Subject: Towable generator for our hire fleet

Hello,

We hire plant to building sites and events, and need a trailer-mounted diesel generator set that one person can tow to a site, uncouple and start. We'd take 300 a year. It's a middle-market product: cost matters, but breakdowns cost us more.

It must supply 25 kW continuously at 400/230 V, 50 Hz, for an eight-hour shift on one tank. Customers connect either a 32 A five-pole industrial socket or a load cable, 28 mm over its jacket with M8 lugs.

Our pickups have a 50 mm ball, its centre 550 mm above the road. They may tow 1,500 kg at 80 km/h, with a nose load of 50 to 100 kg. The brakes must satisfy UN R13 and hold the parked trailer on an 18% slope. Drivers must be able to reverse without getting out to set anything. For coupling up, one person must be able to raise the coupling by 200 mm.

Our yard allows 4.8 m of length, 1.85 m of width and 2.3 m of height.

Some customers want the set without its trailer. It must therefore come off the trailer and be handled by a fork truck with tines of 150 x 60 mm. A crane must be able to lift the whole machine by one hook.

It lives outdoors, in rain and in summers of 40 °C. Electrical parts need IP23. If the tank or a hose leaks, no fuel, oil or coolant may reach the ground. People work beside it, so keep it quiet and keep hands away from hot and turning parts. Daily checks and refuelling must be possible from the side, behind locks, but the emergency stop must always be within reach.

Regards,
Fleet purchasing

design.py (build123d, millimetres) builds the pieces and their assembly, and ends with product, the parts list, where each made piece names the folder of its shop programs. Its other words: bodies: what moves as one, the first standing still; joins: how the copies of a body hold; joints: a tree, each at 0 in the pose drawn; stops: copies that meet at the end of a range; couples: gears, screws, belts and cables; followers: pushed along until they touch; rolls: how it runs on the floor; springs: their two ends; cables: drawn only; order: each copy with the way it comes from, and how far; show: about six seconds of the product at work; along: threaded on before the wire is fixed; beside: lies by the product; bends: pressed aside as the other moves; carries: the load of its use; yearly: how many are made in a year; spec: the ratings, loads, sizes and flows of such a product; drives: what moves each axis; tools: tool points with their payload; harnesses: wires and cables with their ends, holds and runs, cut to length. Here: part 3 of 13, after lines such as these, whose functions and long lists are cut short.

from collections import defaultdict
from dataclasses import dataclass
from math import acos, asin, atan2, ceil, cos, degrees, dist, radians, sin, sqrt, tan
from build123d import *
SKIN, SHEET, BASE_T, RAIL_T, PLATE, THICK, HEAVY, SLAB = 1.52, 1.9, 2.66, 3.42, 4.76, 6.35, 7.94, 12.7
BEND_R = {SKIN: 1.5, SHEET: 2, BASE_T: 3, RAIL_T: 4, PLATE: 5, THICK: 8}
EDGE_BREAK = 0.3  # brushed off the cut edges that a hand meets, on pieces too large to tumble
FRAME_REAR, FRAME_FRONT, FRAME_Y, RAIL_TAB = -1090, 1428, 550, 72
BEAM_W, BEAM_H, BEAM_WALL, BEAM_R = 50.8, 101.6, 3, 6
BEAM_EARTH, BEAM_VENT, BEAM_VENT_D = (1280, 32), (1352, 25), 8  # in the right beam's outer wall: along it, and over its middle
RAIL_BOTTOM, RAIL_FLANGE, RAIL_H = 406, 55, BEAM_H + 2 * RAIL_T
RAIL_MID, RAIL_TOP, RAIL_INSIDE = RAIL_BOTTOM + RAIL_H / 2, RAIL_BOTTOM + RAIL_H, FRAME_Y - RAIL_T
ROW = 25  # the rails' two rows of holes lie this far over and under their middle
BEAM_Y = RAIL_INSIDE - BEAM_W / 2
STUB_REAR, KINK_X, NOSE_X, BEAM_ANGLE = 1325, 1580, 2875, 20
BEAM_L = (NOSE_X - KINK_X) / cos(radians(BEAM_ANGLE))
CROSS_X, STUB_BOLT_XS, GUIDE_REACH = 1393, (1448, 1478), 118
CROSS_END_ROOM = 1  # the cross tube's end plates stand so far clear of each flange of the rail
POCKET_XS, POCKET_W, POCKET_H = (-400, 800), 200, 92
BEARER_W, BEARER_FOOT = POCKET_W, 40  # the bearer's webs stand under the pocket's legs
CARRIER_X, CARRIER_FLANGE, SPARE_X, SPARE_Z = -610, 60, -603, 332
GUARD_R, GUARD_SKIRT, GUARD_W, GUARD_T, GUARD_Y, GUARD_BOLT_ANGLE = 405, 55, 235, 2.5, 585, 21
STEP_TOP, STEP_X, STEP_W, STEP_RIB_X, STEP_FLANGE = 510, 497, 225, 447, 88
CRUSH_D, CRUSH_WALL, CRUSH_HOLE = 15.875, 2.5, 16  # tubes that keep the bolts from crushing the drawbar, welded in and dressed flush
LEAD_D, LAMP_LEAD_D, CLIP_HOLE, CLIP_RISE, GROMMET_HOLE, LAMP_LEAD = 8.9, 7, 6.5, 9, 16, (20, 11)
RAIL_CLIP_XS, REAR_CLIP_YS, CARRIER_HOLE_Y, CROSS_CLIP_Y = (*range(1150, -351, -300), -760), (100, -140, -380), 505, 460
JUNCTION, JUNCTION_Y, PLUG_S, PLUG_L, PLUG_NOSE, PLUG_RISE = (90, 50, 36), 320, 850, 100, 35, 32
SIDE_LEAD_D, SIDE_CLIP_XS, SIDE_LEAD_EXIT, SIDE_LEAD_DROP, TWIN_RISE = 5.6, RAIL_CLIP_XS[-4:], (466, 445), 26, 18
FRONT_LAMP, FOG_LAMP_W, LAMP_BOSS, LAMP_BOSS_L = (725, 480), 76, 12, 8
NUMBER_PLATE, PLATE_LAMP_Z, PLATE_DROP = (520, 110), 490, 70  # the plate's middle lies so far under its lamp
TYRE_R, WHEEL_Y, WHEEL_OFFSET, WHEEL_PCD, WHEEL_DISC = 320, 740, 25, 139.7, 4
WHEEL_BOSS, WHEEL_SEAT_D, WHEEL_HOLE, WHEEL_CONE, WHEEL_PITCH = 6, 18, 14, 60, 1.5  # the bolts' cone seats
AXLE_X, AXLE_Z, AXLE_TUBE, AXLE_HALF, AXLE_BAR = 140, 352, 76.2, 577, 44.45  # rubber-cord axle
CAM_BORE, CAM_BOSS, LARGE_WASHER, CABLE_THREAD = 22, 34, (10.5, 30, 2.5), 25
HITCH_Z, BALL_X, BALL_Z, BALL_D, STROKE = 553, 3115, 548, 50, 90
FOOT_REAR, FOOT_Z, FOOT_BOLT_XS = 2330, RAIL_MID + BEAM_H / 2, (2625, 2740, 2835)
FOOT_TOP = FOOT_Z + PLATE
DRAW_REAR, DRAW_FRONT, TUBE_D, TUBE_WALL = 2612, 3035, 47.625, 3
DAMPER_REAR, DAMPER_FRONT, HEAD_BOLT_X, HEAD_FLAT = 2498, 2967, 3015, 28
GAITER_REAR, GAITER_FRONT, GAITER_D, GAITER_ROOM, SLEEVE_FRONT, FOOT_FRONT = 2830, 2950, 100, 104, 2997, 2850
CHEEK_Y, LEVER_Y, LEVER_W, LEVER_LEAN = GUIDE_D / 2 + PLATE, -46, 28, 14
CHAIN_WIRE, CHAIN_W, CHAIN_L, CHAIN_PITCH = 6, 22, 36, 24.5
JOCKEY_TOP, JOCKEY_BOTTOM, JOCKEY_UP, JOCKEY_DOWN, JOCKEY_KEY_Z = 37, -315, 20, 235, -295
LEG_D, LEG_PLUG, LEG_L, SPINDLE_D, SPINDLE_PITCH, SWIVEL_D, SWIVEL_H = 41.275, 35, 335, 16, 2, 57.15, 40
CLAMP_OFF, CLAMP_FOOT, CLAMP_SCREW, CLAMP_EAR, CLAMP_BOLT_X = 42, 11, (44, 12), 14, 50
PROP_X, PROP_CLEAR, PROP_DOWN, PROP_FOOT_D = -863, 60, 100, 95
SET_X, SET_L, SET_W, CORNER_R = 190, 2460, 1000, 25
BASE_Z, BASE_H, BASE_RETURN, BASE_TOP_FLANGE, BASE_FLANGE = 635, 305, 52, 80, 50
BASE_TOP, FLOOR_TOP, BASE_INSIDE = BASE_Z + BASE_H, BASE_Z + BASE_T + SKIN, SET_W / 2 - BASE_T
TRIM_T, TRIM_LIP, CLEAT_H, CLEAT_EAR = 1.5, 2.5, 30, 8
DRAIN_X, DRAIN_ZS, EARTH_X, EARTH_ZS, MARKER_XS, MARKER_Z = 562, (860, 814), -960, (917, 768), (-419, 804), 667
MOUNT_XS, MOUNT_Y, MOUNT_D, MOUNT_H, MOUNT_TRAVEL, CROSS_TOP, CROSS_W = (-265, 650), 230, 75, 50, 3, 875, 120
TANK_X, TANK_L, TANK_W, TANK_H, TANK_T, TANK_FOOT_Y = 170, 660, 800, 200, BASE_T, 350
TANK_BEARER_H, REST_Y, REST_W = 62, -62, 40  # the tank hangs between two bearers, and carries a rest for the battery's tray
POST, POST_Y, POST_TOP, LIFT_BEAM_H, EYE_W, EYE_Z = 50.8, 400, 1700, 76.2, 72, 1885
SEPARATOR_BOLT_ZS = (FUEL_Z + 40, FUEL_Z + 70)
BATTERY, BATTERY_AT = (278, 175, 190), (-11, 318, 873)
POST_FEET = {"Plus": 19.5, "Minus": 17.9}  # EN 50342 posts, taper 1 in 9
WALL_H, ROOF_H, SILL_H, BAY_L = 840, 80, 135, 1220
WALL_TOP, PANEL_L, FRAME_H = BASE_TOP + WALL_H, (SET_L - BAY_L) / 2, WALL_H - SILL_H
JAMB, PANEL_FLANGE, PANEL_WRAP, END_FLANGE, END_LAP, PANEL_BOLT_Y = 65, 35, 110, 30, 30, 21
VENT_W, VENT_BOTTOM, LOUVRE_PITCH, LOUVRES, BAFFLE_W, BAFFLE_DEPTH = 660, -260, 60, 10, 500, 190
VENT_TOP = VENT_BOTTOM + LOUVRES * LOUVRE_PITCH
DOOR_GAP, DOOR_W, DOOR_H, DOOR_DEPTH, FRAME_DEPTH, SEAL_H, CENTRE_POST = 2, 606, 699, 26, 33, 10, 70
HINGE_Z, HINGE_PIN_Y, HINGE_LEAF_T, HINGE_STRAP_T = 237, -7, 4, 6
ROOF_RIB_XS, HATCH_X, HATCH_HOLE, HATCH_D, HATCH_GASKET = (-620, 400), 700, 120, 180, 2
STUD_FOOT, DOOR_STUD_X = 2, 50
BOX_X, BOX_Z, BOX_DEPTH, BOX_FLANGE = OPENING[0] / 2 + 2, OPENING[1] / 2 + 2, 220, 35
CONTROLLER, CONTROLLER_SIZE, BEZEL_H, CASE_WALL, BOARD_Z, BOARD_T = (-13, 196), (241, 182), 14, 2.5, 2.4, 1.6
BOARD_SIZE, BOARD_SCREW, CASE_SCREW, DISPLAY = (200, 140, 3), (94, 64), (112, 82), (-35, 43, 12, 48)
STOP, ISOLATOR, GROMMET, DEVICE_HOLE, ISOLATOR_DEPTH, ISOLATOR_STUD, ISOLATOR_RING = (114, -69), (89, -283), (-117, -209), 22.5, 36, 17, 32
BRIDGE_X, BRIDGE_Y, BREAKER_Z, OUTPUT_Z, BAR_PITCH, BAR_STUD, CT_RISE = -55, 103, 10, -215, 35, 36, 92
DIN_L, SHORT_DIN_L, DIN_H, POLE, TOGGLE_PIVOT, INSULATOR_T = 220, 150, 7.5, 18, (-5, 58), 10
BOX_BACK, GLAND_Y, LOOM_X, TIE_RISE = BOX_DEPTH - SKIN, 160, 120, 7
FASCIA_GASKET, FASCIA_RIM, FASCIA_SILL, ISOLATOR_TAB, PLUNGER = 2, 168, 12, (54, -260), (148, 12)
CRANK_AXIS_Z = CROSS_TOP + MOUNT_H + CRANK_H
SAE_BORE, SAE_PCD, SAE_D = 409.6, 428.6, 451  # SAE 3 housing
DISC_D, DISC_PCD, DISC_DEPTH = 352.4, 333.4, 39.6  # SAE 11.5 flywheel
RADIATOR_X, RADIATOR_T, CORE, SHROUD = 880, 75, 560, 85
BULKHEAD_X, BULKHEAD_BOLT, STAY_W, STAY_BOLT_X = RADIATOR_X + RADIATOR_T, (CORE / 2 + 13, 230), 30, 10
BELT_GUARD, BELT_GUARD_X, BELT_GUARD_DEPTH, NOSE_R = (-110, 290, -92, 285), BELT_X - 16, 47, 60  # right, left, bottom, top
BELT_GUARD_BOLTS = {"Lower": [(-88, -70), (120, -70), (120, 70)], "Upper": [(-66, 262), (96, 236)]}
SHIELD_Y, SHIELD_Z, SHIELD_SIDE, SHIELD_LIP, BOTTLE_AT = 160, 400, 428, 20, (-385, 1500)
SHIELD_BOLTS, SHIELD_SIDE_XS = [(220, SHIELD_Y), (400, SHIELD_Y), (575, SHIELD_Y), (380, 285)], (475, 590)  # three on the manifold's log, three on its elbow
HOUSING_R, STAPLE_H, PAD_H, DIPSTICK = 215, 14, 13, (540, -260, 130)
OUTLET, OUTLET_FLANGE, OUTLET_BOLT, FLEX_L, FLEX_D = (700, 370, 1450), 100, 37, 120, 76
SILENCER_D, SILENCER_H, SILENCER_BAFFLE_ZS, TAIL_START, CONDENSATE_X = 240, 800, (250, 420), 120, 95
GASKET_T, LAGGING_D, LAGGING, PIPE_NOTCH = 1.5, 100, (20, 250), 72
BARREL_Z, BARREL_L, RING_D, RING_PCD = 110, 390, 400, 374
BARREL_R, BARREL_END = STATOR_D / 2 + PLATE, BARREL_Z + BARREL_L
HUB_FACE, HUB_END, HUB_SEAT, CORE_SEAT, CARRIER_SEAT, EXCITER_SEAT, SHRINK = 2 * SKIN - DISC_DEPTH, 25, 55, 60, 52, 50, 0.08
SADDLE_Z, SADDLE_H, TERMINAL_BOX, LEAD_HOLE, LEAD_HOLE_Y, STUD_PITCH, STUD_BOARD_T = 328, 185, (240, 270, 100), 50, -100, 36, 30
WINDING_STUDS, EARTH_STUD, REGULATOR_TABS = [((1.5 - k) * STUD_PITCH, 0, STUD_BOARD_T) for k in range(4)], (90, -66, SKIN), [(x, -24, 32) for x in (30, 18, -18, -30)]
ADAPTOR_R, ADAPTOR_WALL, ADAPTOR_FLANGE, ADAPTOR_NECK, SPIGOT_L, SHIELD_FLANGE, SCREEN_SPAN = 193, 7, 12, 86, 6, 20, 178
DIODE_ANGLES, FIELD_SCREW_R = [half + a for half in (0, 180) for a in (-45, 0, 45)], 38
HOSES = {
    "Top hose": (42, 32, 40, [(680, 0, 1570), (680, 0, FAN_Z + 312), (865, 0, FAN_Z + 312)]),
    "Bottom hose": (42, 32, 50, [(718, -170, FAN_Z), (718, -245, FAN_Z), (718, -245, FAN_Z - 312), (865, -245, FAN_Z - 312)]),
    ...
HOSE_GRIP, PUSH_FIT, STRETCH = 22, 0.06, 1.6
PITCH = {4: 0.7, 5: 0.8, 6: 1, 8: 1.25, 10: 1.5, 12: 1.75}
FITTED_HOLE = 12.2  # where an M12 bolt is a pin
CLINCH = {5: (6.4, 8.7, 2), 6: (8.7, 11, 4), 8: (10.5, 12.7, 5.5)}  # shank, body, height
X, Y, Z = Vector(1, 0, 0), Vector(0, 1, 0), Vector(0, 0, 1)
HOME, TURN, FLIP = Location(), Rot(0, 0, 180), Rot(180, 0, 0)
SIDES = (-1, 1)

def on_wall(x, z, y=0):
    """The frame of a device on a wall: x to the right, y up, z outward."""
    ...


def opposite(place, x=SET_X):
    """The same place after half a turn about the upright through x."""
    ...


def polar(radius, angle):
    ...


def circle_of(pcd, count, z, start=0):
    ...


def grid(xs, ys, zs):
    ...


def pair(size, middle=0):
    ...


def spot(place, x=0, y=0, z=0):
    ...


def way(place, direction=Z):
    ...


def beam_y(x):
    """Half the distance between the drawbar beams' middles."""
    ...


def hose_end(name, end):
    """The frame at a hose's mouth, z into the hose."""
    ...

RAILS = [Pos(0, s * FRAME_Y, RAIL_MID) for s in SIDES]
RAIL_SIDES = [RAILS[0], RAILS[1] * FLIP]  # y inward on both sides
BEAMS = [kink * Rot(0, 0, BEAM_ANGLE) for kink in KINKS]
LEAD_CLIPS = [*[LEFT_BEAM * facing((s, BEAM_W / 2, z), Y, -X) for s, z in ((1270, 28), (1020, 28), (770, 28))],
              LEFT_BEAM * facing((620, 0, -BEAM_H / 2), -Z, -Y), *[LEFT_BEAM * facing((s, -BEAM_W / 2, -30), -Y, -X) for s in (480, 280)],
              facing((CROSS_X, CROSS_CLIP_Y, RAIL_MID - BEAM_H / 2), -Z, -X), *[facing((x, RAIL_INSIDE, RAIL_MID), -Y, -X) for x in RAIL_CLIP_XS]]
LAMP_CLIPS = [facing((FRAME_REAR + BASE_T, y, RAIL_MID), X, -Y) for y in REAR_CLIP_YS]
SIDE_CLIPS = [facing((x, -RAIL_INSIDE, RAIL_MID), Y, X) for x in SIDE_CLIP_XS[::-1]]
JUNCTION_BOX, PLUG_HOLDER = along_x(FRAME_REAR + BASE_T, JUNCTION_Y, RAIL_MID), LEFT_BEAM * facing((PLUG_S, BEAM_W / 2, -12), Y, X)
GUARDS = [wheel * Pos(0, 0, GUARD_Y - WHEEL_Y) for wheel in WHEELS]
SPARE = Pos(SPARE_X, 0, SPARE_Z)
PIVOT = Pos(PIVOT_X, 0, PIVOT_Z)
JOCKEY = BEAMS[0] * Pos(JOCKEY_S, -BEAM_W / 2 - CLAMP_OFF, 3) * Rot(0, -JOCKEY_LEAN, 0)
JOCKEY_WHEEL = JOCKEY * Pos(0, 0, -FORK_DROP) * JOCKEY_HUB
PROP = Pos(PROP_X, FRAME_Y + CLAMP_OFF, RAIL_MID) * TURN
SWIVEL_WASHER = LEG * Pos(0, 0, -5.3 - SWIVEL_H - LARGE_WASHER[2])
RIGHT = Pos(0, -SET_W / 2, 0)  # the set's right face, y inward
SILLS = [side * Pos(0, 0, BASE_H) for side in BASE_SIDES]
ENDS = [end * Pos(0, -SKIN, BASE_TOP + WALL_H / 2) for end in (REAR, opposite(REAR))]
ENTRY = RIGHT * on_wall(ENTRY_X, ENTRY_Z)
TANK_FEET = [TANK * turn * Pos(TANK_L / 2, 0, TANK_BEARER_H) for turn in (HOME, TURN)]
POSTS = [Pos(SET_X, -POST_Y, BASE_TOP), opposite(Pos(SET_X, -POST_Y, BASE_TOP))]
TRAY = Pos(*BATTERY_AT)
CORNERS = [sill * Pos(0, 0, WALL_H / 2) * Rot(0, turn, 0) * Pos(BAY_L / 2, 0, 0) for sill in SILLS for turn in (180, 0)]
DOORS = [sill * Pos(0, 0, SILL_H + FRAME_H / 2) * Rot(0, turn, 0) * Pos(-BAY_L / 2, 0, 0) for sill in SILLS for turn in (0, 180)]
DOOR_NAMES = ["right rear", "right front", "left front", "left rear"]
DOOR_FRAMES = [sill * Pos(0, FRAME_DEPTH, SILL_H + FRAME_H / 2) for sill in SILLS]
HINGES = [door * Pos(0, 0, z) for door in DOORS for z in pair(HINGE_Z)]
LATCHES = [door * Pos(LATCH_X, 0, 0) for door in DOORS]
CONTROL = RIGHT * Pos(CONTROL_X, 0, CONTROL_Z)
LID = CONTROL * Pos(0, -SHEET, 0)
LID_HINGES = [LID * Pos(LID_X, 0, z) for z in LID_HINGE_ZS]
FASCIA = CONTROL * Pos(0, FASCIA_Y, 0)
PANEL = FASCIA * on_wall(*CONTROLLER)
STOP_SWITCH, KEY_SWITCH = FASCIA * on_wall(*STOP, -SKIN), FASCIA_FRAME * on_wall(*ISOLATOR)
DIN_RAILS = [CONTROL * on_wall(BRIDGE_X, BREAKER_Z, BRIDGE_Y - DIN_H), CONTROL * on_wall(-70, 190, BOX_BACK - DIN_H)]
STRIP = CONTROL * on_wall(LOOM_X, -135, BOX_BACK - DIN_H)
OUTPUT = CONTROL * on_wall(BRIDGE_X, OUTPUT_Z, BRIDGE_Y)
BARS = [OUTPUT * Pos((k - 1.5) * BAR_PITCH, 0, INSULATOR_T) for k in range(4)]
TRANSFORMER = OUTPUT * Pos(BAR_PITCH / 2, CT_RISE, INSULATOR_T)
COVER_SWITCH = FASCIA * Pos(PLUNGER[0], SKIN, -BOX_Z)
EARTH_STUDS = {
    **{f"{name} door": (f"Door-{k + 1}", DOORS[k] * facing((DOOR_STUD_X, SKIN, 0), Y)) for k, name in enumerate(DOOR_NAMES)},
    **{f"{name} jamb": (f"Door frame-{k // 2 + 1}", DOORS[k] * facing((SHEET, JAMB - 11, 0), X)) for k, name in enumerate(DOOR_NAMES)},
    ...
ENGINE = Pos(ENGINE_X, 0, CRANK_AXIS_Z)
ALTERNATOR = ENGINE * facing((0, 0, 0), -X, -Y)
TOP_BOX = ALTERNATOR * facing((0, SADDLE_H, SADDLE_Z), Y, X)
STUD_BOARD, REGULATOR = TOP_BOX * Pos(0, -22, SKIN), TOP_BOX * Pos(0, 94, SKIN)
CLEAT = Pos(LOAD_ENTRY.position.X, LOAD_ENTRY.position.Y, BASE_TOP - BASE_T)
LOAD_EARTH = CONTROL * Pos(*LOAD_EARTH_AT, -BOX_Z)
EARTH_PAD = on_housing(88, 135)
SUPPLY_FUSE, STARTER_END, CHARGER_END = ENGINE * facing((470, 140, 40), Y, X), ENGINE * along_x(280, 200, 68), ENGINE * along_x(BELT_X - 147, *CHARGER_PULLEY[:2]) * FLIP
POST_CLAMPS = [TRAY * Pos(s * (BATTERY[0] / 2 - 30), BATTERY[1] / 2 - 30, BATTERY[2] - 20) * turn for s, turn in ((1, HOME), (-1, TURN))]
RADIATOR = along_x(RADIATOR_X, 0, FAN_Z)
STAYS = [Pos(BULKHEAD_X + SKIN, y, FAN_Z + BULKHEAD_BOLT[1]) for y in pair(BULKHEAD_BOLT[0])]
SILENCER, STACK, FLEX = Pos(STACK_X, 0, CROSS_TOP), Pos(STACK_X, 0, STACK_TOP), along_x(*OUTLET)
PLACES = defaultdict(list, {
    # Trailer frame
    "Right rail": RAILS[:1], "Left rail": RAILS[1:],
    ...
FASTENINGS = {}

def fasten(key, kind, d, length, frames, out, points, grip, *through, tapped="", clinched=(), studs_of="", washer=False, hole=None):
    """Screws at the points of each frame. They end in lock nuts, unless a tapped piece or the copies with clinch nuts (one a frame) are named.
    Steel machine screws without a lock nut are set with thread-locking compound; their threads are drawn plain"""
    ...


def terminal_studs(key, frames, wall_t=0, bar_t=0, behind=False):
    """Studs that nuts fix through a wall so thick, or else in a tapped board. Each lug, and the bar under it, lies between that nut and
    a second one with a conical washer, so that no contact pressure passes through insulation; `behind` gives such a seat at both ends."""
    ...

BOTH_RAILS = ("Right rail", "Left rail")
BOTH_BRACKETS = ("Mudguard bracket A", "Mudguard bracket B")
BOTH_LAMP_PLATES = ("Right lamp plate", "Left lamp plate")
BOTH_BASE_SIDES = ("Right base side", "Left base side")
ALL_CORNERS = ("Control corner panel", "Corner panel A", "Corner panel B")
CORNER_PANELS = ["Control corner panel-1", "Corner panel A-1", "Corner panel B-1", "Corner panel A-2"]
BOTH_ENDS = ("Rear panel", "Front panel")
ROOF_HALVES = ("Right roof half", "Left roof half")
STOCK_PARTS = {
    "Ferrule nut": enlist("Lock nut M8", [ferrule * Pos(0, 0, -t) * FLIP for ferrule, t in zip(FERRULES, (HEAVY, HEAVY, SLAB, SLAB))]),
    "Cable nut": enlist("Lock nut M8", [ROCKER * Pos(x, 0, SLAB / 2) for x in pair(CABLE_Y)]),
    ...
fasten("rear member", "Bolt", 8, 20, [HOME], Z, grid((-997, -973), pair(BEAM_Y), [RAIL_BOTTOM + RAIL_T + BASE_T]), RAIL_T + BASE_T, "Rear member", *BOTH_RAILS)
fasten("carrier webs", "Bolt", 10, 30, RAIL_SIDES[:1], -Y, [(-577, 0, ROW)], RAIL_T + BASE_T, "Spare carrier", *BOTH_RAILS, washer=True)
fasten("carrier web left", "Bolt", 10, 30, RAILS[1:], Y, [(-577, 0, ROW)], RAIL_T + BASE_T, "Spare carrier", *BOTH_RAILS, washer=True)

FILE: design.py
fasten("carrier flange", "Bolt", 10, 20, [HOME], -Z, grid([-572], pair(BEAM_Y), [RAIL_BOTTOM]), RAIL_T + BASE_T, "Spare carrier", *BOTH_RAILS)
fasten("drawbar across", "Bolt", 10, 70, RAIL_SIDES, -Y, grid([CROSS_X], [0], pair(ROW)), RAIL_T + BEAM_W, *BOTH_RAILS, tapped="Cross tube end", washer=True)
fasten("drawbar below", "Bolt", 10, 20, [HOME], -Z, grid([CROSS_X], pair(BEAM_Y), [RAIL_BOTTOM]), RAIL_T + BEAM_WALL, "Drawbar stub", *BOTH_RAILS)
fasten("drawbar upright", "Bolt", 10, 130, [HOME], Z, grid(STUB_BOLT_XS, pair(BEAM_Y), [RAIL_TOP]), RAIL_H, *BOTH_RAILS)
fasten("set bearers", "Bolt", 10, 20, PLACES["Set bearer"], Z, grid(pair(BEARER_W / 2 + 22), pair(BEAM_Y), [BASE_T]), BASE_T + RAIL_T, "Set bearer", *BOTH_RAILS)
fasten("lamp plates", "Bolt", 10, 30, RAIL_SIDES, -Y, grid([-1004], [-BASE_T], pair(ROW)), BASE_T + RAIL_T, *BOTH_LAMP_PLATES, *BOTH_RAILS, washer=True)
fasten("rear lamps", "Screw", 5, 12, PLACES["Rear lamp"], -Z, grid([0], pair(35), [-BASE_T]), BASE_T, *BOTH_LAMP_PLATES, tapped="Rear lamp")
fasten("front lamps", "Screw", 5, 12, PLACES["Front lamp"], -Z, grid(pair(28), [-10], [-BASE_T]), BASE_T, *BOTH_BRACKETS, tapped="Front lamp")
fasten("number plate", "Screw", 5, 12, PLACES["Number plate holder"], -Z, grid(pair(200), [-40], [-BASE_T]), BASE_T, "Rear member", tapped="Number plate holder")
fasten("junction box", "Screw", 5, 20, [JUNCTION_BOX], -Z, grid([0], pair(JUNCTION[1] / 2 + 9), [-BASE_T]), BASE_T + 4, "Rear member", "Junction box")
fasten("plug holder", "Screw", 5, 12, [PLUG_HOLDER], Z, grid([-34], pair(12), [4]), 4, "Plug holder", tapped="Left drawbar beam")
fasten("frame earth", "Bolt", 6, 12, BEAMS[:1], -Y, [(BEAM_EARTH[0], -BEAM_W / 2, BEAM_EARTH[1])], 0, tapped="Right drawbar beam")
fasten("mudguard brackets", "Bolt", 8, 20, [RAILS[0], opposite(RAILS[0], 0)], -Y, grid([x for rib in pair(STEP_RIB_X) for x in pair(25, rib)], [-BASE_T], [ROW]), BASE_T + RAIL_T, *BOTH_BRACKETS, *BOTH_RAILS)
fasten("mudguards", "Screw", 6, 16, [guard * Rot(0, 0, a) for guard in GUARDS for a in (GUARD_BOLT_ANGLE, 180 - GUARD_BOLT_ANGLE)], -X,
       grid([GUARD_R - GUARD_T], [0], (35, 165)), GUARD_T + BASE_T, "Mudguard", *BOTH_BRACKETS)
fasten("axle", "Bolt", 12, 30, [HOME], -Z, grid(pair(75, AXLE_X), pair(BEAM_Y), [RAIL_BOTTOM - PLATE]), PLATE + RAIL_T, "Axle bracket", *BOTH_RAILS)
fasten("spare", "Bolt", 12, 30, [SPARE], -Z, circle_of(WHEEL_PCD, 5, WHEEL_BOSS - WHEEL_DISC)[1::3], WHEEL_DISC + RAIL_T, "Spare hanger")
fasten("overrun", "Bolt", 10, 120, [HOME], Z, [(x, s * beam_y(x), FOOT_TOP) for x in FOOT_BOLT_XS for s in SIDES], PLATE + BEAM_H, "Overrun foot")
fasten("damper", "Bolt", 10, 90, [HOME], -Y, [(DAMPER_REAR, -CHEEK_Y, HITCH_Z)], 2 * CHEEK_Y, "Link cheek", "Guide tube", "Damper rod", hole=10.2)
fasten("link pivot", "Bolt", 12, 130, [PIVOT], -Y, [(0, LEVER_Y - HEAVY - 0.3, 0)], 2 * (HEAVY + 0.3 - LEVER_Y), "Lever bush", "Link cheek", hole=FITTED_HOLE)
fasten("head upright", "Bolt", 12, 75, [HOME], Z, [(DAMPER_FRONT, 0, HITCH_Z + HEAD_FLAT)], 2 * HEAD_FLAT, "Coupling head", "Draw tube", "Damper body", hole=FITTED_HOLE)
fasten("head across", "Bolt", 12, 75, [HOME], -Y, [(HEAD_BOLT_X, -HEAD_FLAT, HITCH_Z)], 2 * HEAD_FLAT, "Coupling head", "Draw tube", hole=FITTED_HOLE)
fasten("jockey clamp", "Bolt", 10, 70, [JOCKEY], Y, grid(pair(CLAMP_BOLT_X), [CLAMP_OFF + BEAM_W], pair(ROW)), BEAM_W, tapped="Tube clamp")
fasten("prop clamp", "Bolt", 10, 20, [PROP], Y, grid(pair(CLAMP_BOLT_X), [CLAMP_OFF + RAIL_T], pair(ROW)), RAIL_T, tapped="Tube clamp")
fasten("leg key", "Screw", 6, 6, [JOCKEY], Y, [(0, TUBE_D / 2, JOCKEY_KEY_Z)], 0, tapped="Jockey tube")
fasten("swivel", "Bolt", 10, 20, [SWIVEL_WASHER], -Z, [(0, 0, 0)], LARGE_WASHER[2], tapped="King pin")
fasten("jockey axle", "Bolt", 12, 85, [JOCKEY_WHEEL], Z, [(0, 0, SWIVEL_D / 2 + PLATE)], SWIVEL_D + 2 * PLATE, "Fork arm", hole=FITTED_HOLE)
# Base and power unit
fasten("set", "Bolt", 12, 30, PLACES["Fork pocket"], Z, grid([0], pair(465), [RAIL_T]), RAIL_T + BASE_T, "Fork pocket", "Set bearer")
fasten("cable entry", "Bolt", 8, 20, [ENTRY], Z, grid(pair(60), pair(85), [2 + SHEET]) + grid(pair(85), [0], [2 + SHEET]), 2 + SHEET + BASE_T, "Entry frame", "Entry flap", "Right base side", washer=True)
fasten("cleat", "Screw", 6, 16, [CLEAT], Z, grid(pair(18), [-44], [BASE_T]), BASE_T, "Right base side", tapped="Cable cleat")
fasten("cleat grip", "Screw", 6, 16, [CLEAT], X, [(CLEAT_EAR, 30, -CLEAT_H / 2)], CLEAT_EAR + 2, tapped="Cable cleat")
fasten("earth", "Screw", 10, 25, [RIGHT], -Y, grid([EARTH_X], [0], EARTH_ZS), BASE_T, "Right base side", washer=True)
fasten("tank", "Bolt", 8, 20, TANK_FEET, Z, grid([21], pair(TANK_FOOT_Y), [BASE_T]), BASE_T + RAIL_T, "Tank foot", clinched=["Cross bearer-5", "Cross bearer-4"])
fasten("lifting frame", "Bolt", 12, 45, POSTS, Z, grid(pair(42), [-42], [SLAB]), 2 * SLAB + BASE_T, "Lifting foot", "Lifting pad", *BOTH_BASE_SIDES)
fasten("separator", "Bolt", 10, 90, [HOME], X, grid([SET_X + POST / 2 + 8], [-POST_Y], SEPARATOR_BOLT_ZS), POST + 8, "Water separator")
fasten("battery tray", "Bolt", 8, 20, [HOME], Z, grid(pair(100, BATTERY_AT[0]), [442], [BASE_TOP + RAIL_T]), RAIL_T + BASE_T, "Battery tray", "Left base side")
fasten("tray rest", "Bolt", 6, 12, [TRAY], Z, grid(pair(BATTERY[0] / 2 + 18), [REST_Y], [0]), RAIL_T + BASE_T, "Battery tray", clinched=["Tray rest-1"])
fasten("battery strap", "Bolt", 6, 12, [TRAY], Z, grid(pair(BATTERY[0] / 2 + 20), [0], [SHEET]), SHEET + RAIL_T, "Battery strap", clinched=["Battery tray-1"])
fasten("mounts below", "Bolt", 12, 20, PLACES["Vibration mount"], -Z, [(0, 0, -RAIL_T)], RAIL_T, "Cross bearer", tapped="Vibration mount")
fasten("alternator feet", "Bolt", 12, 20, PLACES["Vibration mount"][:2], Z, [(0, 0, MOUNT_H + PLATE)], PLATE, "Alternator foot", tapped="Vibration mount")
fasten("engine feet", "Bolt", 12, 30, PLACES["Vibration mount"][2:], Z, [(0, 0, MOUNT_H + 10)], 10, "Engine", tapped="Vibration mount")
fasten("discs to hub", "Bolt", 12, 30, [ALTERNATOR], -Z, circle_of(92, 6, -DISC_DEPTH, 30), 2 * SKIN, "Coupling disc", tapped="Coupling hub")
fasten("discs to flywheel", "Bolt", 10, 20, [ALTERNATOR], Z, circle_of(DISC_PCD, 8, HUB_FACE), 2 * SKIN, "Coupling disc", tapped="Crankshaft")
fasten("alternator fan", "Bolt", 8, 20, [ALTERNATOR], Z, circle_of(100, 4, HUB_END + 6, 45), 6, "Alternator fan", tapped="Coupling hub")
fasten("adaptor", "Bolt", 10, 30, [ALTERNATOR], Z, circle_of(SAE_PCD, 12, ADAPTOR_FLANGE, 15), ADAPTOR_FLANGE, "Adaptor", tapped="Engine")
fasten("barrel", "Bolt", 12, 30, [ALTERNATOR], Z, circle_of(RING_PCD, 4, BARREL_Z + SLAB, 45), SLAB, "Barrel ring", tapped="Adaptor")
fasten("end shield", "Bolt", 12, 30, [ALTERNATOR], -Z, circle_of(RING_PCD, 4, BARREL_END - SLAB, 45), SLAB, "Barrel ring", tapped="End shield")
fasten("vent screens", "Screw", 5, 12, [screen * Rot(0, 0, a) for screen in PLACES["Vent screen"] for a in pair(86)], X, [(ADAPTOR_R + SKIN, 0, 48)], SKIN, "Vent screen", tapped="Adaptor")
fasten("terminal box", "Screw", 6, 16, [TOP_BOX], Z, grid(pair(95), pair(98), [SKIN]), SKIN + BASE_T, "Terminal box", "Box saddle")
fasten("terminal board", "Screw", 5, 45, [STUD_BOARD], Z, grid(pair(84), [0], [STUD_BOARD_T]), STUD_BOARD_T + SKIN + BASE_T, "Terminal board", "Terminal box", "Box saddle")
terminal_studs("winding terminals", [STUD_BOARD * Pos(stud) for stud in WINDING_STUDS])
fasten("alternator earth", "Brass bolt", 8, 20, [TOP_BOX], Z, [EARTH_STUD], SKIN + BASE_T, "Terminal box", "Box saddle", washer=True)
fasten("field terminals", "Screw", 5, 12, PLACES["Diode plate"], Z, [(*polar(FIELD_SCREW_R, 65), BASE_T)], BASE_T, "Diode plate", tapped="Diode carrier")
fasten("engine earth", "Bolt", 10, 20, [EARTH_PAD], Z, [(0, 0, PAD_H)], 0, tapped="Engine", washer=True)
fasten("bearer earth", "Bolt", 8, 20, [HOME], Z, [(MOUNT_XS[0], 410, CROSS_TOP)], RAIL_T, "Cross bearer", washer=True)
fasten("starter terminal", "Stud", 8, 14, [STARTER_END], -Z, [(14, 0, 0)], 0, studs_of="Starter")
fasten("charger terminal", "Stud", 6, 12, [CHARGER_END], -Z, [(25, 0, 0)], 0, studs_of="Charger")
fasten("supply fuse", "Screw", 5, 12, [SUPPLY_FUSE], Z, grid([0], pair(18), [4]), 4, "Supply fuse", tapped="Engine")
fasten("fuse terminals", "Stud", 5, 10, [SUPPLY_FUSE], -Z, grid(pair(15), [0], [18]), 0, studs_of="Supply fuse")
for sign, clamp in zip(POST_FEET, POST_CLAMPS):
    fasten(f"{sign.lower()} terminal", "Stud", 8, 14, [clamp], -Z, [(26, 0, 14)], 0, studs_of=f"{sign} clamp")
fasten("regulator", "Screw", 5, 20, [REGULATOR], Z, grid(pair(60), [0], [4]), 4 + SKIN + BASE_T, "Voltage regulator", "Terminal box", "Box saddle")
fasten("terminal box lid", "Screw", 5, 12, [TOP_BOX, TOP_BOX * TURN], X, grid([TERMINAL_BOX[0] / 2 + SKIN], pair(80), [TERMINAL_BOX[2] - 15]), 2 * SKIN, "Terminal box lid", clinched=["Terminal box-1"] * 2)
fasten("radiator", "Bolt", 10, 30, [HOME], Z, grid([RADIATOR_X + 25], pair(330), [BASE_TOP + 6]), 6 + BASE_T, "Radiator", "Radiator bearer")
fasten("fan guard", "Bolt", 6, 12, PLACES["Fan guard"], -Z, grid(pair(250), pair(250), [0]), BASE_T, "Fan guard", tapped="Radiator")
for half, bolts in BELT_GUARD_BOLTS.items():
    fasten(f"{half.lower()} belt guard", "Bolt", 6, 12, [ENGINE], X, [(BELT_GUARD_X + SKIN, *bolt) for bolt in bolts], SKIN, f"{half} belt guard", tapped="Engine")
fasten("heat shield", "Bolt", 8, 20, [ENGINE], Z, [(*bolt, SHIELD_Z + SKIN) for bolt in SHIELD_BOLTS], SKIN, "Heat shield", tapped="Exhaust manifold")
fasten("shield skirt", "Bolt", 8, 20, [ENGINE], Y, grid(SHIELD_SIDE_XS, [SHIELD_SIDE], [OUTLET[2] - CRANK_AXIS_Z]), SKIN, "Heat shield", tapped="Exhaust manifold")
fasten("bottle", "Screw", 6, 16, PLACES["Expansion bottle"], Z, grid([-30], pair(92), [4]), 4 + SKIN, "Expansion bottle", "Bulkhead")
fasten("closing plate", "Bolt", 6, 12, PLACES["Closing plate"], Z, grid([70], pair(55), [SKIN]), 2 * SKIN, "Closing plate", "Bulkhead")
fasten("bulkhead foot", "Bolt", 8, 20, PLACES["Bulkhead"], Z, grid([21], pair(360), [SKIN]), SKIN + BASE_T, "Bulkhead", "Radiator bearer")
fasten("bulkhead", "Bolt", 6, 12, [RADIATOR], Z, grid(pair(BULKHEAD_BOLT[0]), [-BULKHEAD_BOLT[1]], [RADIATOR_T + SKIN]), SKIN, "Bulkhead", tapped="Radiator")
fasten("stay heads", "Bolt", 8, 20, STAYS, X, [(THICK, 0, 0)], THICK + SKIN, "Radiator stay", "Bulkhead", tapped="Radiator")
fasten("stay feet", "Bolt", 8, 20, [SILENCER], Z, grid([STAY_BOLT_X], pair(BULKHEAD_BOLT[0]), [THICK]), THICK + RAIL_T, "Radiator stay", "Cross bearer")
fasten("silencer", "Bolt", 10, 20, [SILENCER], Z, grid([0], pair(SILENCER_D / 2 + 22), [BASE_T]), BASE_T + RAIL_T, "Silencer foot", "Cross bearer")
fasten("exhaust flange", "Bolt", 8, 20, [FLEX], Z, grid(pair(OUTLET_BOLT), pair(OUTLET_BOLT), [HEAVY]), HEAVY + GASKET_T, "Exhaust flange", "Exhaust gasket", tapped="Exhaust manifold")
fasten("rain cap", "Bolt", 8, 20, [STACK], -Y, [(53, -4, -31)], 8, "Rain cap clamp", washer=True)
# Canopy
for k, (corner, host) in enumerate(zip(CORNERS, ["Right base side-1"] * 2 + ["Left base side-1"] * 2)):
    up = way(corner).Z
    fasten(f"corner {k} foot", "Bolt", 8, 20, [corner], Z * up, grid((100, 520), [PANEL_BOLT_Y], [up * (SKIN - WALL_H / 2)]), SKIN + BASE_T, *ALL_CORNERS, clinched=[host])
    fasten(f"corner {k} head", "Bolt", 8, 20, [corner], Z * -up, grid((100, 520), [PANEL_BOLT_Y], [up * (WALL_H / 2 - SKIN)]), 2 * SKIN, *ALL_CORNERS, clinched=[f"{ROOF_HALVES[k // 2]}-1"])
fasten("sills", "Bolt", 8, 20, SILLS, Z, grid(pair(480), [PANEL_BOLT_Y], [SKIN]), SKIN + BASE_T, "Sill", clinched=["Right base side-1", "Left base side-1"])

fasten("end panels", "Screw", 6, 16, CORNERS, X, grid([PANEL_L + SKIN], [PANEL_WRAP - END_LAP / 2], (-375, 0, 375)), 2 * SKIN, *BOTH_ENDS, clinched=CORNER_PANELS)
fasten("frame jambs", "Bolt", 6, 12, DOORS, X, grid([SHEET], [JAMB - 13], pair(150)), SHEET + SKIN, "Door frame", *ALL_CORNERS)
fasten("frame feet", "Bolt", 6, 12, DOOR_FRAMES, Z, grid(pair(330), [JAMB - 13 - FRAME_DEPTH], [SHEET - FRAME_H / 2]), SHEET + SKIN, "Door frame", clinched=["Sill-1", "Sill-2"])
fasten("frame heads", "Bolt", 6, 12, DOOR_FRAMES, -Z, grid(pair(330), [JAMB - 13 - FRAME_DEPTH], [FRAME_H / 2 - SHEET]), SHEET + SKIN, "Door frame", clinched=[f"{half}-1" for half in ROOF_HALVES])
fasten("baffle", "Screw", 6, 16, ENDS[:1], -Y, grid(pair(120), [0], (VENT_BOTTOM - 30, VENT_TOP + 30)), 2 * SKIN, "Rear panel", "Intake baffle")
fasten("socket", "Screw", 5, 12, PLACES["Power socket"], Z, grid(pair(35), pair(35), [6]), 6 + SKIN, "Power socket", clinched=["Rear panel-1"])
fasten("hatch", "Screw", 6, 16, [PLACES["Filler hatch"][0] * turn for turn in (TURN, HOME)], Z, grid(pair(53), [53], [SKIN]), 2 * SKIN + 0.8 * HATCH_GASKET, "Filler hatch", "Hatch gasket",
       clinched=[f"{half}-1" for half in ROOF_HALVES])
for stud, (_, place) in EARTH_STUDS.items():
    fasten(f"{stud} earth", "Stud", 6, 11, [place], -Z, [(0, 0, STUD_FOOT)], 0, studs_of="Earth stud")
for k, name in enumerate(DOOR_NAMES):
    fasten(f"{name} leaves", "Screw", 6, 16, HINGES[2 * k:2 * k + 2], -Y, grid([-23], [-HINGE_LEAF_T], pair(19)), HINGE_LEAF_T + SKIN, "Hinge leaf", clinched=[CORNER_PANELS[k]] * 2)
    fasten(f"{name} straps", "Screw", 6, 16, HINGES[2 * k:2 * k + 2], -Y, grid((22, 66), [-HINGE_STRAP_T], [0]), HINGE_STRAP_T + SKIN, "Hinge strap", "Door")
    fasten(f"{name} latch", "Stud", 5, 10, [LATCHES[k]], -Y, grid(pair(45), [0], pair(46)), SKIN, "Door", studs_of="Latch pan")
# Control panel
SURROUND_XS = (-229, -76, 76, 229)
fasten("surround ends", "Screw", 6, 16, [CONTROL, CONTROL * Rot(0, 180, 0)], -Y, grid(SURROUND_XS, [-SHEET], [327]), SHEET + 2 * SKIN, "Surround", "Control corner panel",
       clinched=["Control box top-1", "Control box floor-1"])
fasten("surround sides", "Screw", 6, 16, [CONTROL], -Y, grid(SURROUND_XS[::3], [-SHEET], pair(114)), SHEET + 2 * SKIN, "Surround", "Control corner panel", clinched=["Control box-1"])
fasten("fascia", "Screw", 5, 12, [FASCIA], -Y, grid(pair(180), [0], (264, 84, -100)), 2 * SKIN + 0.8 * FASCIA_GASKET, "Fascia", "Fascia gasket", clinched=["Fascia frame-1"])
fasten("terminal cover", "Screw", 5, 12, [FASCIA], -Y, [(-65, 0, -133), (180, 0, -133), *grid(pair(180), [0], [-281])], 2 * SKIN + 0.8 * FASCIA_GASKET, "Terminal cover", "Fascia gasket",
       clinched=["Fascia frame-1"])
fasten("window", "Screw", 5, 12, [LID], -Y, [*grid((-110, 85), [0], (53, 290)), *grid((-190, 172), [0], [171])], SKIN + 3, "Control door", "Window pane")
fasten("small leaves", "Stud", 5, 13, LID_HINGES, -Y, grid([15], [0], pair(11)), SHEET + 2 * SKIN, "Surround", "Control corner panel", "Control box", studs_of="Small hinge leaf")
fasten("small flaps", "Stud", 5, 10, LID_HINGES, -Y, grid([-13], [0], pair(11)), SKIN, "Control door", studs_of="Small hinge flap")
fasten("lock tongue", "Screw", 5, 12, PLACES["Lock tongue"], -Z, [(0, 0, 0)], 0.2, tapped="Lock plug")
fasten("board", "Tapping screw", 2.9, 9.5, [PANEL], -Z, grid(*map(pair, BOARD_SCREW), [BOARD_Z]), BOARD_T, "Controller board", tapped="Controller bezel")
fasten("controller", "Tapping screw", 2.9, 13, [PANEL], -Z, grid(*map(pair, CASE_SCREW), [-SKIN - CASE_WALL]), SKIN + CASE_WALL, "Controller back", "Fascia", tapped="Controller bezel")
fasten("DIN rails", "Screw", 5, 12, DIN_RAILS, Z, grid(pair(87.5), [0], [1 - DIN_H]), 1 + SKIN, "DIN rail", "Bridge", "Control box")
fasten("short rail", "Screw", 5, 12, [STRIP], Z, grid(pair(62.5), [0], [1 - DIN_H]), 1 + SKIN, "Short DIN rail", "Control box")
fasten("output board", "Screw", 5, 20, [OUTPUT], Z, grid(pair(87.5), [0], [INSULATOR_T]), INSULATOR_T + SKIN, "Output board", "Bridge")
terminal_studs("feed studs", [bar * Pos(0, BAR_STUD) for bar in BARS], INSULATOR_T, PLATE, behind=True)
terminal_studs("load studs", [bar * Pos(0, -BAR_STUD) for bar in BARS], INSULATOR_T, PLATE)
terminal_studs("load earth", [LOAD_EARTH], SKIN)
fasten("transformer", "Screw", 5, 20, [TRANSFORMER], -Z, grid(pair(BAR_PITCH / 2), [0], [-INSULATOR_T]), INSULATOR_T, "Output board", tapped="Current transformer")
fasten("cover switch", "Screw", 5, 12, [COVER_SWITCH], -Z, grid(pair(10), [18], [-SKIN]), SKIN, "Control box floor", tapped="Cover switch")
fasten("box earths", "Brass bolt", 8, 20, [CONTROL], Z, grid((-150, -60), [GLAND_Y], [-BOX_Z]), SKIN, "Control box floor", washer=True)
fasten("isolator terminals", "Stud", 10, 18, [KEY_SWITCH], Z, grid(pair(ISOLATOR_STUD), [0], [-ISOLATOR_DEPTH]), 0, studs_of="Battery isolator")

# ================================================================ sketches and features that many pieces share
CUT = Mode.SUBTRACT
ON_BASE = (Align.CENTER, Align.CENTER, Align.MIN)


def level(z):
    return Plane.XY.offset(z)


def wall(y):
    """x and z; what is drawn here grows toward -y."""
    return Plane.XZ.offset(-y)


def station(x):
    """y and z; what is drawn here grows toward +x."""
    return Plane.YZ.offset(x)


def run_of(points, radii, closed):
    """Lines from point to point, with an arc of the given radius at each corner."""
    stops = []
    for k, (corner, r) in enumerate(zip(points, radii)):
        if not r:
            stops.append([corner])
            continue
        back, ahead = (points[k - 1] - corner).normalized(), (points[(k + 1) % len(points)] - corner).normalized()
        half = radians(back.get_angle(ahead)) / 2
        stops.append([corner + back * (r / tan(half)), corner + (back + ahead).normalized() * (r / sin(half) - r), corner + ahead * (r / tan(half))])
    edges = []
    for here, there in zip(stops, stops[1:] + stops[:1] * closed):
        if len(here) == 3:
            edges.append(Edge.make_three_point_arc(*here))
        if (there[0] - here[-1]).length > 1e-4:
            edges.append(Edge.make_line(here[-1], there[0]))
    return Wire(edges)


def outline(points, plane=Plane.XY):
    """A closed sketch; a third number rounds that corner."""
    if sum(a[0] * b[1] - a[1] * b[0] for a, b in zip(points, [*points[1:], points[0]])) < 0:
        points = points[::-1]
    return plane * Face(run_of([Vector(p[0], p[1]) for p in points], [p[2] if len(p) > 2 else 0 for p in points], True))


def oblong(u0, u1, v0, v1, r=0, plane=Plane.XY):
    return outline([(u0, v0, r), (u1, v0, r), (u1, v1, r), (u0, v1, r)], plane)


def centred(w, h, r=0, plane=Plane.XY, at=(0, 0)):
    return oblong(*pair(w / 2, at[0]), *pair(h / 2, at[1]), r, plane)


def disc(d, plane=Plane.XY, at=(0, 0), bore=0):
    return plane * Pos(*at) * Face(Wire.make_circle(d / 2), [Wire.make_circle(bore / 2)] if bore else [])


def hexagon(flats, plane=Plane.XY):
    return outline([polar(flats / sqrt(3), 60 * k) for k in range(6)], plane)


def box_section(w, h, t, r, plane):
    return centred(w, h, r, plane) - centred(w - 2 * t, h - 2 * t, r - t, plane)


def round_about(circles, plane=Plane.XY):
    """What a taut band round the circles (u, v, radius; anticlockwise) encloses."""
    normals = [degrees(atan2(b[1] - a[1], b[0] - a[0]) - acos((a[2] - b[2]) / dist(a[:2], b[:2]))) for a, b in zip(circles, [*circles[1:], circles[0]])]
    edges = []
    for k, (circle, after) in enumerate(zip(circles, [*circles[1:], circles[0]])):
        start, sweep_angle = normals[k - 1], (normals[k] - normals[k - 1]) % 360
        arc = [Vector(circle[:2]) + Vector(polar(circle[2], start + sweep_angle * f)) for f in (0, 0.5, 1)]
        edges += [Edge.make_three_point_arc(*arc), Edge.make_line(arc[2], Vector(after[:2]) + Vector(polar(after[2], normals[k])))]
    return plane * Face(Wire(edges))


def strip(points, t, plane=Plane.XY, r=None):
    """The section of folded sheet. The points follow one face, with the metal on the left; a third number is that bend's inside radius."""
    corners = [Vector(p[0], p[1]) for p in points]
    lefts = [Z.cross(b - a).normalized() for a, b in zip(corners, corners[1:])]
    near, far = [], []
    for k, (point, corner) in enumerate(zip(points, corners)):
        before, after = lefts[max(k - 1, 0)], lefts[min(k, len(lefts) - 1)]
        turn = before.cross(after).Z
        inside = point[2] if len(point) > 2 else r or BEND_R[t]
        radii = (0, 0) if abs(turn) < 1e-9 else (inside + t, inside) if turn > 0 else (inside, inside + t)
        across = corner + (before + after) * (t / (1 + before.dot(after)))
        near.append((corner.X, corner.Y, radii[0]))
        far.append((across.X, across.Y, radii[1]))
    return outline(near + far[::-1], plane)


def section(points):
    """Half the section of a round piece, as radius and z."""
    return outline(points, Plane.XZ)


def stepped(z, *steps, bore=0):
    """Half the section of a shaft or bush that begins at z; each step is a diameter and the z where it ends."""
    points = [(bore / 2, z)]
    for d, end in steps:
        points += [(d / 2, z), (d / 2, end)]
        z = end
    return section([*points, (bore / 2, z)])


def block(x0, x1, y0, y1, z0, z1, mode=Mode.ADD):
    extrude(oblong(x0, x1, y0, y1, 0, level(z0)), z1 - z0, mode=mode)


def rod(d, start, end, mode=Mode.ADD):
    axis = Vector(end) - Vector(start)
    extrude(disc(d, Plane(start, z_dir=axis)), axis.length, mode=mode)


def pierce(d, points, plane=Plane.XY, reach=30):
    extrude([face for point in points for face in disc(d, plane, point[:2]).faces()], reach, both=True, mode=CUT)


def bevel(body, size, *rims):
    """Chamfers the rims about z that are given by diameter and height."""
    circles = body.edges().filter_by(GeomType.CIRCLE)
    chamfer([edge for edge in circles for d, z in rims if abs(2 * edge.radius - d) < 0.01 and dist(edge.arc_center, (0, 0, z)) < 0.01], size)


def break_edges(body, t, size):
    """Takes so much off both sides of the holes and long cuts in a sheet of thickness t; at 0 the piece stays as the laser leaves it."""
    if size:
        normals = defaultdict(list)
        for face in body.faces():
            for edge in face.edges():
                normals[edge].append(face.normal_at(edge @ 0.5))
        chamfer([edge for edge in body.edges() if normals[edge][0].dot(normals[edge][-1]) < 0.5 and (edge.is_closed or edge.length > 10 * t)], size)


def holes_for(piece, d, places):
    """Holes through one wall, for the clips or grommets that stand on it."""
    for place in places:
        seat = PLACES[piece][0].inverse() * place
        rod(d, spot(seat, z=1), spot(seat, z=-5), CUT)


def around(face, count, start=0):
    return [Rot(0, 0, start + 360 * k / count) * face for k in range(count)]


def bent(d, points, r, bore=0, mode=Mode.ADD):
    """Rod, tube or hose along the points, with bends of radius r."""
    points = [Vector(p) for p in points]
    sweep(disc(d, Plane(points[0], z_dir=points[1] - points[0]), bore=bore), run_of(points, [0, *[r] * (len(points) - 2), 0], False), mode=mode)


def flange(a, b, back, toward, length, t, r=None):
    """Folds a flange up from the edge a to b of a sheet that lies toward `back`, with a relief at each end."""
    a, b, reach, along = Vector(a), Vector(b), (r or BEND_R[t]) + t, back.cross(toward)
    plane = Plane(a if (b - a).dot(along) > 0 else b, x_dir=back, z_dir=along)
    extrude(oblong(-1, reach, -0.5, t + 0.5, 0, plane.offset(-reach)), (b - a).length + 2 * reach, mode=CUT)
    extrude(strip([(0, length), (0, 0), (reach, 0)], t, plane, r), (b - a).length)


def tray(u0, u1, v0, v1, plane, t, left, right, bottom, top):
    """A sheet whose outside lies in the plane, with flanges of these depths folded inward."""
    extrude(oblong(u0, u1, v0, v1, 0, plane), -t)
    g, u, v = BEND_R[t] + t, plane.x_dir, plane.y_dir
    for depth, a, b, back in ((left, (u0, v0 + g), (u0, v1 - g), u), (right, (u1, v0 + g), (u1, v1 - g), -u),
                              (bottom, (u0 + g, v0), (u1 - g, v0), v), (top, (u0 + g, v1), (u1 - g, v1), -v)):
        if depth:
            flange(plane.from_local_coords(a), plane.from_local_coords(b), back, -plane.z_dir, depth, t)


def seats(piece, fastening):
    """The frames of a fastening's heads, seen from each copy of the piece."""
    return [place.inverse() * head for place in PLACES[piece] for head in fastening.heads]


THREADS = defaultdict(list)  # each piece's threads, in its own coordinates


def thread(piece, male, d, pitch, start, end):
    entry = {"male": male, "d": d, "pitch": pitch, "from": [round(v, 3) for v in start], "to": [round(v, 3) for v in end]}
    if all(dist(entry["from"], other["from"]) > 0.1 or other["d"] != d for other in THREADS[piece]):
        THREADS[piece].append(entry)


def screw_holes(piece, body):
    """Cuts the clearance, clinch and tapped holes of every fastening that names the piece, and sets its studs."""
    room, drills, studs = body.part.bounding_box(), {}, {}

    def mark(found, seat, d, top, bottom):
        a, b = spot(seat, z=top), spot(seat, z=bottom)
        if inside := all(min(p, q) < high - 0.1 and max(p, q) > low + 0.1 for p, q, low, high in zip(a, b, room.min, room.max)):
            found[d, *(round(v, 1) for v in a + b)] = Solid.make_cylinder(d / 2, top - bottom, Plane(b, z_dir=a - b))
        return inside

    for f in FASTENINGS.values():
        for seat in seats(piece, f) if piece in (*f.through, f.tapped, f.studs_of) or any(host.startswith(f"{piece}-") for host in f.clinched) else ():
            if piece in f.through:
                mark(drills, seat, f.hole, 0.5, -f.grip - 0.5)
            elif piece == f.studs_of:
                if mark(studs, seat, f.d, 1, -f.length):
                    thread(piece, True, f.d, PITCH[f.d], seat.position, spot(seat, z=-f.length))
            elif piece != f.tapped:
                mark(drills, seat, CLINCH[f.d][0], 0.5, -f.grip - 0.5)
            elif f.d not in PITCH:
                mark(drills, seat, 2.3, 0, -f.length - 0.6)
            elif mark(drills, seat, f.d, 0.1 - f.grip, -f.length - 2 * PITCH[f.d]):
                thread(piece, False, f.d, PITCH[f.d], spot(seat, z=-f.grip), spot(seat, z=-f.length - PITCH[f.d]))
    for found, mode in ((drills, CUT), (studs, Mode.ADD)):
        if found:
            add(list(found.values()), mode=mode)


def spigot(piece, hose, end, length):
    """The stub of a bought unit that a hose is pushed over."""
    mouth, d = PLACES[piece][0].inverse() * hose_end(hose, end), HOSES[hose][1]
    rod(d, spot(mouth, z=-length), spot(mouth, z=HOSE_GRIP))
    rod(d - 4, spot(mouth, z=-length), spot(mouth, z=HOSE_GRIP), CUT)


# ================================================================ trailer frame


def rail_blank(brushed):
    """A channel with the spare holes for other axle and prop positions."""
    upper = [*range(522, 823, 50), *pair(CLAMP_BOLT_X, PROP_X), *pair(CLAMP_BOLT_X, 1262)]
    lower = [672, 772, *upper[-4:]]
    with BuildPart() as p:
        extrude(strip([(RAIL_FLANGE, RAIL_H / 2), (0, RAIL_H / 2), (0, -RAIL_H / 2), (RAIL_FLANGE, -RAIL_H / 2)], RAIL_T, station(FRAME_REAR)), FRAME_FRONT + RAIL_TAB - FRAME_REAR)
        block(FRAME_FRONT, FRAME_FRONT + RAIL_TAB, 0, 9, -RAIL_H, RAIL_H, CUT)  # the flanges run on, over and under the drawbar
        pierce(11, [*[(x, ROW) for x in upper], *[(x, -ROW) for x in lower]], wall(0))
        pierce(9, [(1221, 0), (-922, 0), (1349, -ROW)], wall(0))
        pierce(GROMMET_HOLE, [(SIDE_LEAD_EXIT[0], SIDE_LEAD_EXIT[1] - RAIL_MID)], wall(0))
        break_edges(p, RAIL_T, brushed)
    return p.part


def make_right_rail(brushed=EDGE_BREAK):
    with BuildPart() as p:
        add(rail_blank(brushed))
        holes_for("Right rail", GROMMET_HOLE, PLACES["Frame grommet"][:1])
        holes_for("Right rail", CLIP_HOLE, SIDE_CLIPS)
        screw_holes("Right rail", p)
    return p.part


def make_left_rail(brushed=EDGE_BREAK):
    with BuildPart() as p:
        mirror(rail_blank(brushed), Plane.XZ)
        holes_for("Left rail", GROMMET_HOLE, PLACES["Frame grommet"][1:2])
        pierce(CLIP_HOLE, [(x, 0) for x in RAIL_CLIP_XS], wall(0))
        screw_holes("Left rail", p)
    return p.part


def make_rear_member(brushed=EDGE_BREAK):
    top, bottom, half = 105, 132, RAIL_INSIDE - 5
    with BuildPart() as p:
        extrude(strip([(top, BEAM_H / 2), (0, BEAM_H / 2), (0, -BEAM_H / 2), (bottom, -BEAM_H / 2)], BASE_T, wall(0)), half, both=True)
        break_edges(p, BASE_T, brushed)
        holes_for("Rear member", CLIP_HOLE, LAMP_CLIPS)
        pierce(LAMP_BOSS + 1, [(0, PLATE_LAMP_Z - RAIL_MID)], station(0), 5)
        screw_holes("Rear member", p)
    return p.part


def make_spare_carrier():
    with BuildPart() as p:
        tray(*pair(RAIL_INSIDE), *pair(BEAM_H / 2), Plane((0, 0, 0), x_dir=-Y, z_dir=-X), BASE_T, 50, 50, CARRIER_FLANGE, CARRIER_FLANGE)
        pierce(GROMMET_HOLE, [(CARRIER_HOLE_Y, 0), *[(y, -SIDE_LEAD_DROP) for y in pair(CARRIER_HOLE_Y)]], station(0), 5)
        screw_holes("Spare carrier", p)
    return p.part


def make_spare_hanger():
    """A stirrup that reaches down to the spare wheel's disc"""
    height, sole, top, ear = RAIL_BOTTOM + RAIL_T - SPARE_Z - WHEEL_BOSS - RAIL_T, 86, 100, 130
    with BuildPart() as p:
        extrude(strip([(-ear, height), (-top, height), (-sole, 0), (sole, 0), (top, height), (ear, height)], RAIL_T, station(9)), 38)
        screw_holes("Spare hanger", p)
    return p.part


def make_set_bearer(brushed=EDGE_BREAK):
    crown, half, foot = BASE_Z - POCKET_H - RAIL_TOP - BASE_T, BEARER_W / 2 - BASE_T, BEARER_W / 2 + BEARER_FOOT
    with BuildPart() as p:
        extrude(strip([(-foot, 0), (-half, 0), (-half, crown), (half, crown), (half, 0), (foot, 0)], BASE_T, wall(0)), FRAME_Y - 8, both=True)
        break_edges(p, BASE_T, brushed)
        screw_holes("Set bearer", p)
    return p.part


def make_drawbar_stub():
    mitre = BEAM_W * tan(radians(BEAM_ANGLE / 2))
    with BuildPart() as p:
        extrude(box_section(BEAM_W, BEAM_H, BEAM_WALL, BEAM_R, station(STUB_REAR - KINK_X)), KINK_X - STUB_REAR + mitre)
        extrude(outline([(mitre, -BEAM_W), (-mitre, BEAM_W), (BEAM_W, BEAM_W), (BEAM_W, -BEAM_W)]), BEAM_H, both=True, mode=CUT)
        pierce(CRUSH_HOLE, [(CROSS_X - KINK_X, z) for z in pair(ROW)], wall(0))
        pierce(CRUSH_HOLE, [(x - KINK_X, 0) for x in STUB_BOLT_XS], reach=BEAM_H)
        screw_holes("Drawbar stub", p)
    return p.part


def drawbar_beam_blank():
    rear, front, cable_hole = BEAM_W * tan(radians(BEAM_ANGLE / 2)), BEAM_W * tan(radians(BEAM_ANGLE)), (1075, 0)
    with BuildPart() as p:
        extrude(box_section(BEAM_W, BEAM_H, BEAM_WALL, BEAM_R, station(-rear)), BEAM_L + rear + front)
        extrude(outline([(-rear, -BEAM_W), (BEAM_L - front, -BEAM_W), (BEAM_L + front, BEAM_W), (rear, BEAM_W)], level(-BEAM_H)), 2 * BEAM_H, mode=Mode.INTERSECT)
        pierce(25, [cable_hole], wall(-BEAM_W / 2), 10)
        pierce(CRUSH_HOLE, [((x - KINK_X) / cos(radians(BEAM_ANGLE)), 0) for x in FOOT_BOLT_XS], reach=BEAM_H)
    return p.part


def make_right_drawbar_beam():
    with BuildPart() as p:
        add(drawbar_beam_blank())
        pierce(CRUSH_HOLE, grid(pair(CLAMP_BOLT_X), pair(ROW), [0]), Plane(BEAMS[0].inverse() * JOCKEY * on_wall(0, 0, CLAMP_OFF + BEAM_W / 2)))
        pierce(BEAM_VENT_D, [BEAM_VENT], wall(-BEAM_W / 2), 10)
        screw_holes("Right drawbar beam", p)
    return p.part


def make_left_drawbar_beam():
    with BuildPart() as p:
        add(drawbar_beam_blank())
        holes_for("Left drawbar beam", CLIP_HOLE, LEAD_CLIPS[:6])
        screw_holes("Left drawbar beam", p)
    return p.part


def make_crush_tube(length):
    with BuildPart() as p:
        extrude(disc(CRUSH_D, bore=CRUSH_D - 2 * CRUSH_WALL), length)
    return p.part

def make_cross_tube():
    with BuildPart() as p:
        extrude(box_section(BEAM_W, BEAM_H, BEAM_WALL, BEAM_R, wall(0)), BEAM_Y - BEAM_W / 2 - SLAB, both=True)
        pierce(CLIP_HOLE, [(0, CROSS_CLIP_Y)], level(-BEAM_H / 2))
    return p.part


def make_nose_plate():
    with BuildPart() as p:
        extrude(centred(2 * beam_y(NOSE_X) + BEAM_W / cos(radians(BEAM_ANGLE)) - BEAM_WALL, BEAM_H - BEAM_WALL, BEAM_R), PLATE)
        pierce(20, [(0, -20)])  # drain
        extrude(centred(28, 16, 4, at=(0, (BEAM_H - BEAM_WALL) / 2)), PLATE, mode=CUT)  # the coupling's bolt passes here at the end of the stroke
        pierce(GAITER_ROOM, [(0, HITCH_Z - RAIL_MID)])
    return p.part


def make_rod_guide():
    half, side = 14, 22
    with BuildPart() as p:
        extrude(outline([(0, 110, 3), (0, 62), (GUIDE_REACH - 30, -36, 3), (GUIDE_REACH - 8, -half), (GUIDE_REACH, -half), (GUIDE_REACH, half), (GUIDE_REACH - 8, half), (25, 110, 10)],
                        wall(side)), RAIL_T)
        flange((GUIDE_REACH, side, -half), (GUIDE_REACH, side, half), -X, -Y, side + half, RAIL_T)
        pierce(10.6, [(0, 0)], station(GUIDE_REACH), 5)
    return p.part


def make_cross_tube_end():
    with BuildPart() as p:
        extrude(centred(BEAM_W, BEAM_H - 2 * CROSS_END_ROOM, BEAM_R), SLAB)
        for y in pair(ROW):
            pierce(10, [(0, y)])
            thread("Cross tube end", False, 10, PITCH[10], (0, y, SLAB), (0, y, 0))
    return p.part


def make_chain_eye():
    with BuildPart() as p:
        extrude(outline([(-11, 0), (-11, -26, 10), (13, -26, 10), (13, 0)], level(-PLATE / 2)), PLATE)
        pierce(13, [(0, -14)])
    return p.part


def chain_link():
    with BuildPart() as p:
        r, half = (CHAIN_W - CHAIN_WIRE) / 2, (CHAIN_L - CHAIN_W) / 2
        for s in SIDES:
            rod(CHAIN_WIRE, (-half, s * r, 0), (half, s * r, 0))
            revolve(disc(CHAIN_WIRE, station(s * half), (-s * r, 0)), Axis((s * half, 0, 0), Z), 180)
    return p.part
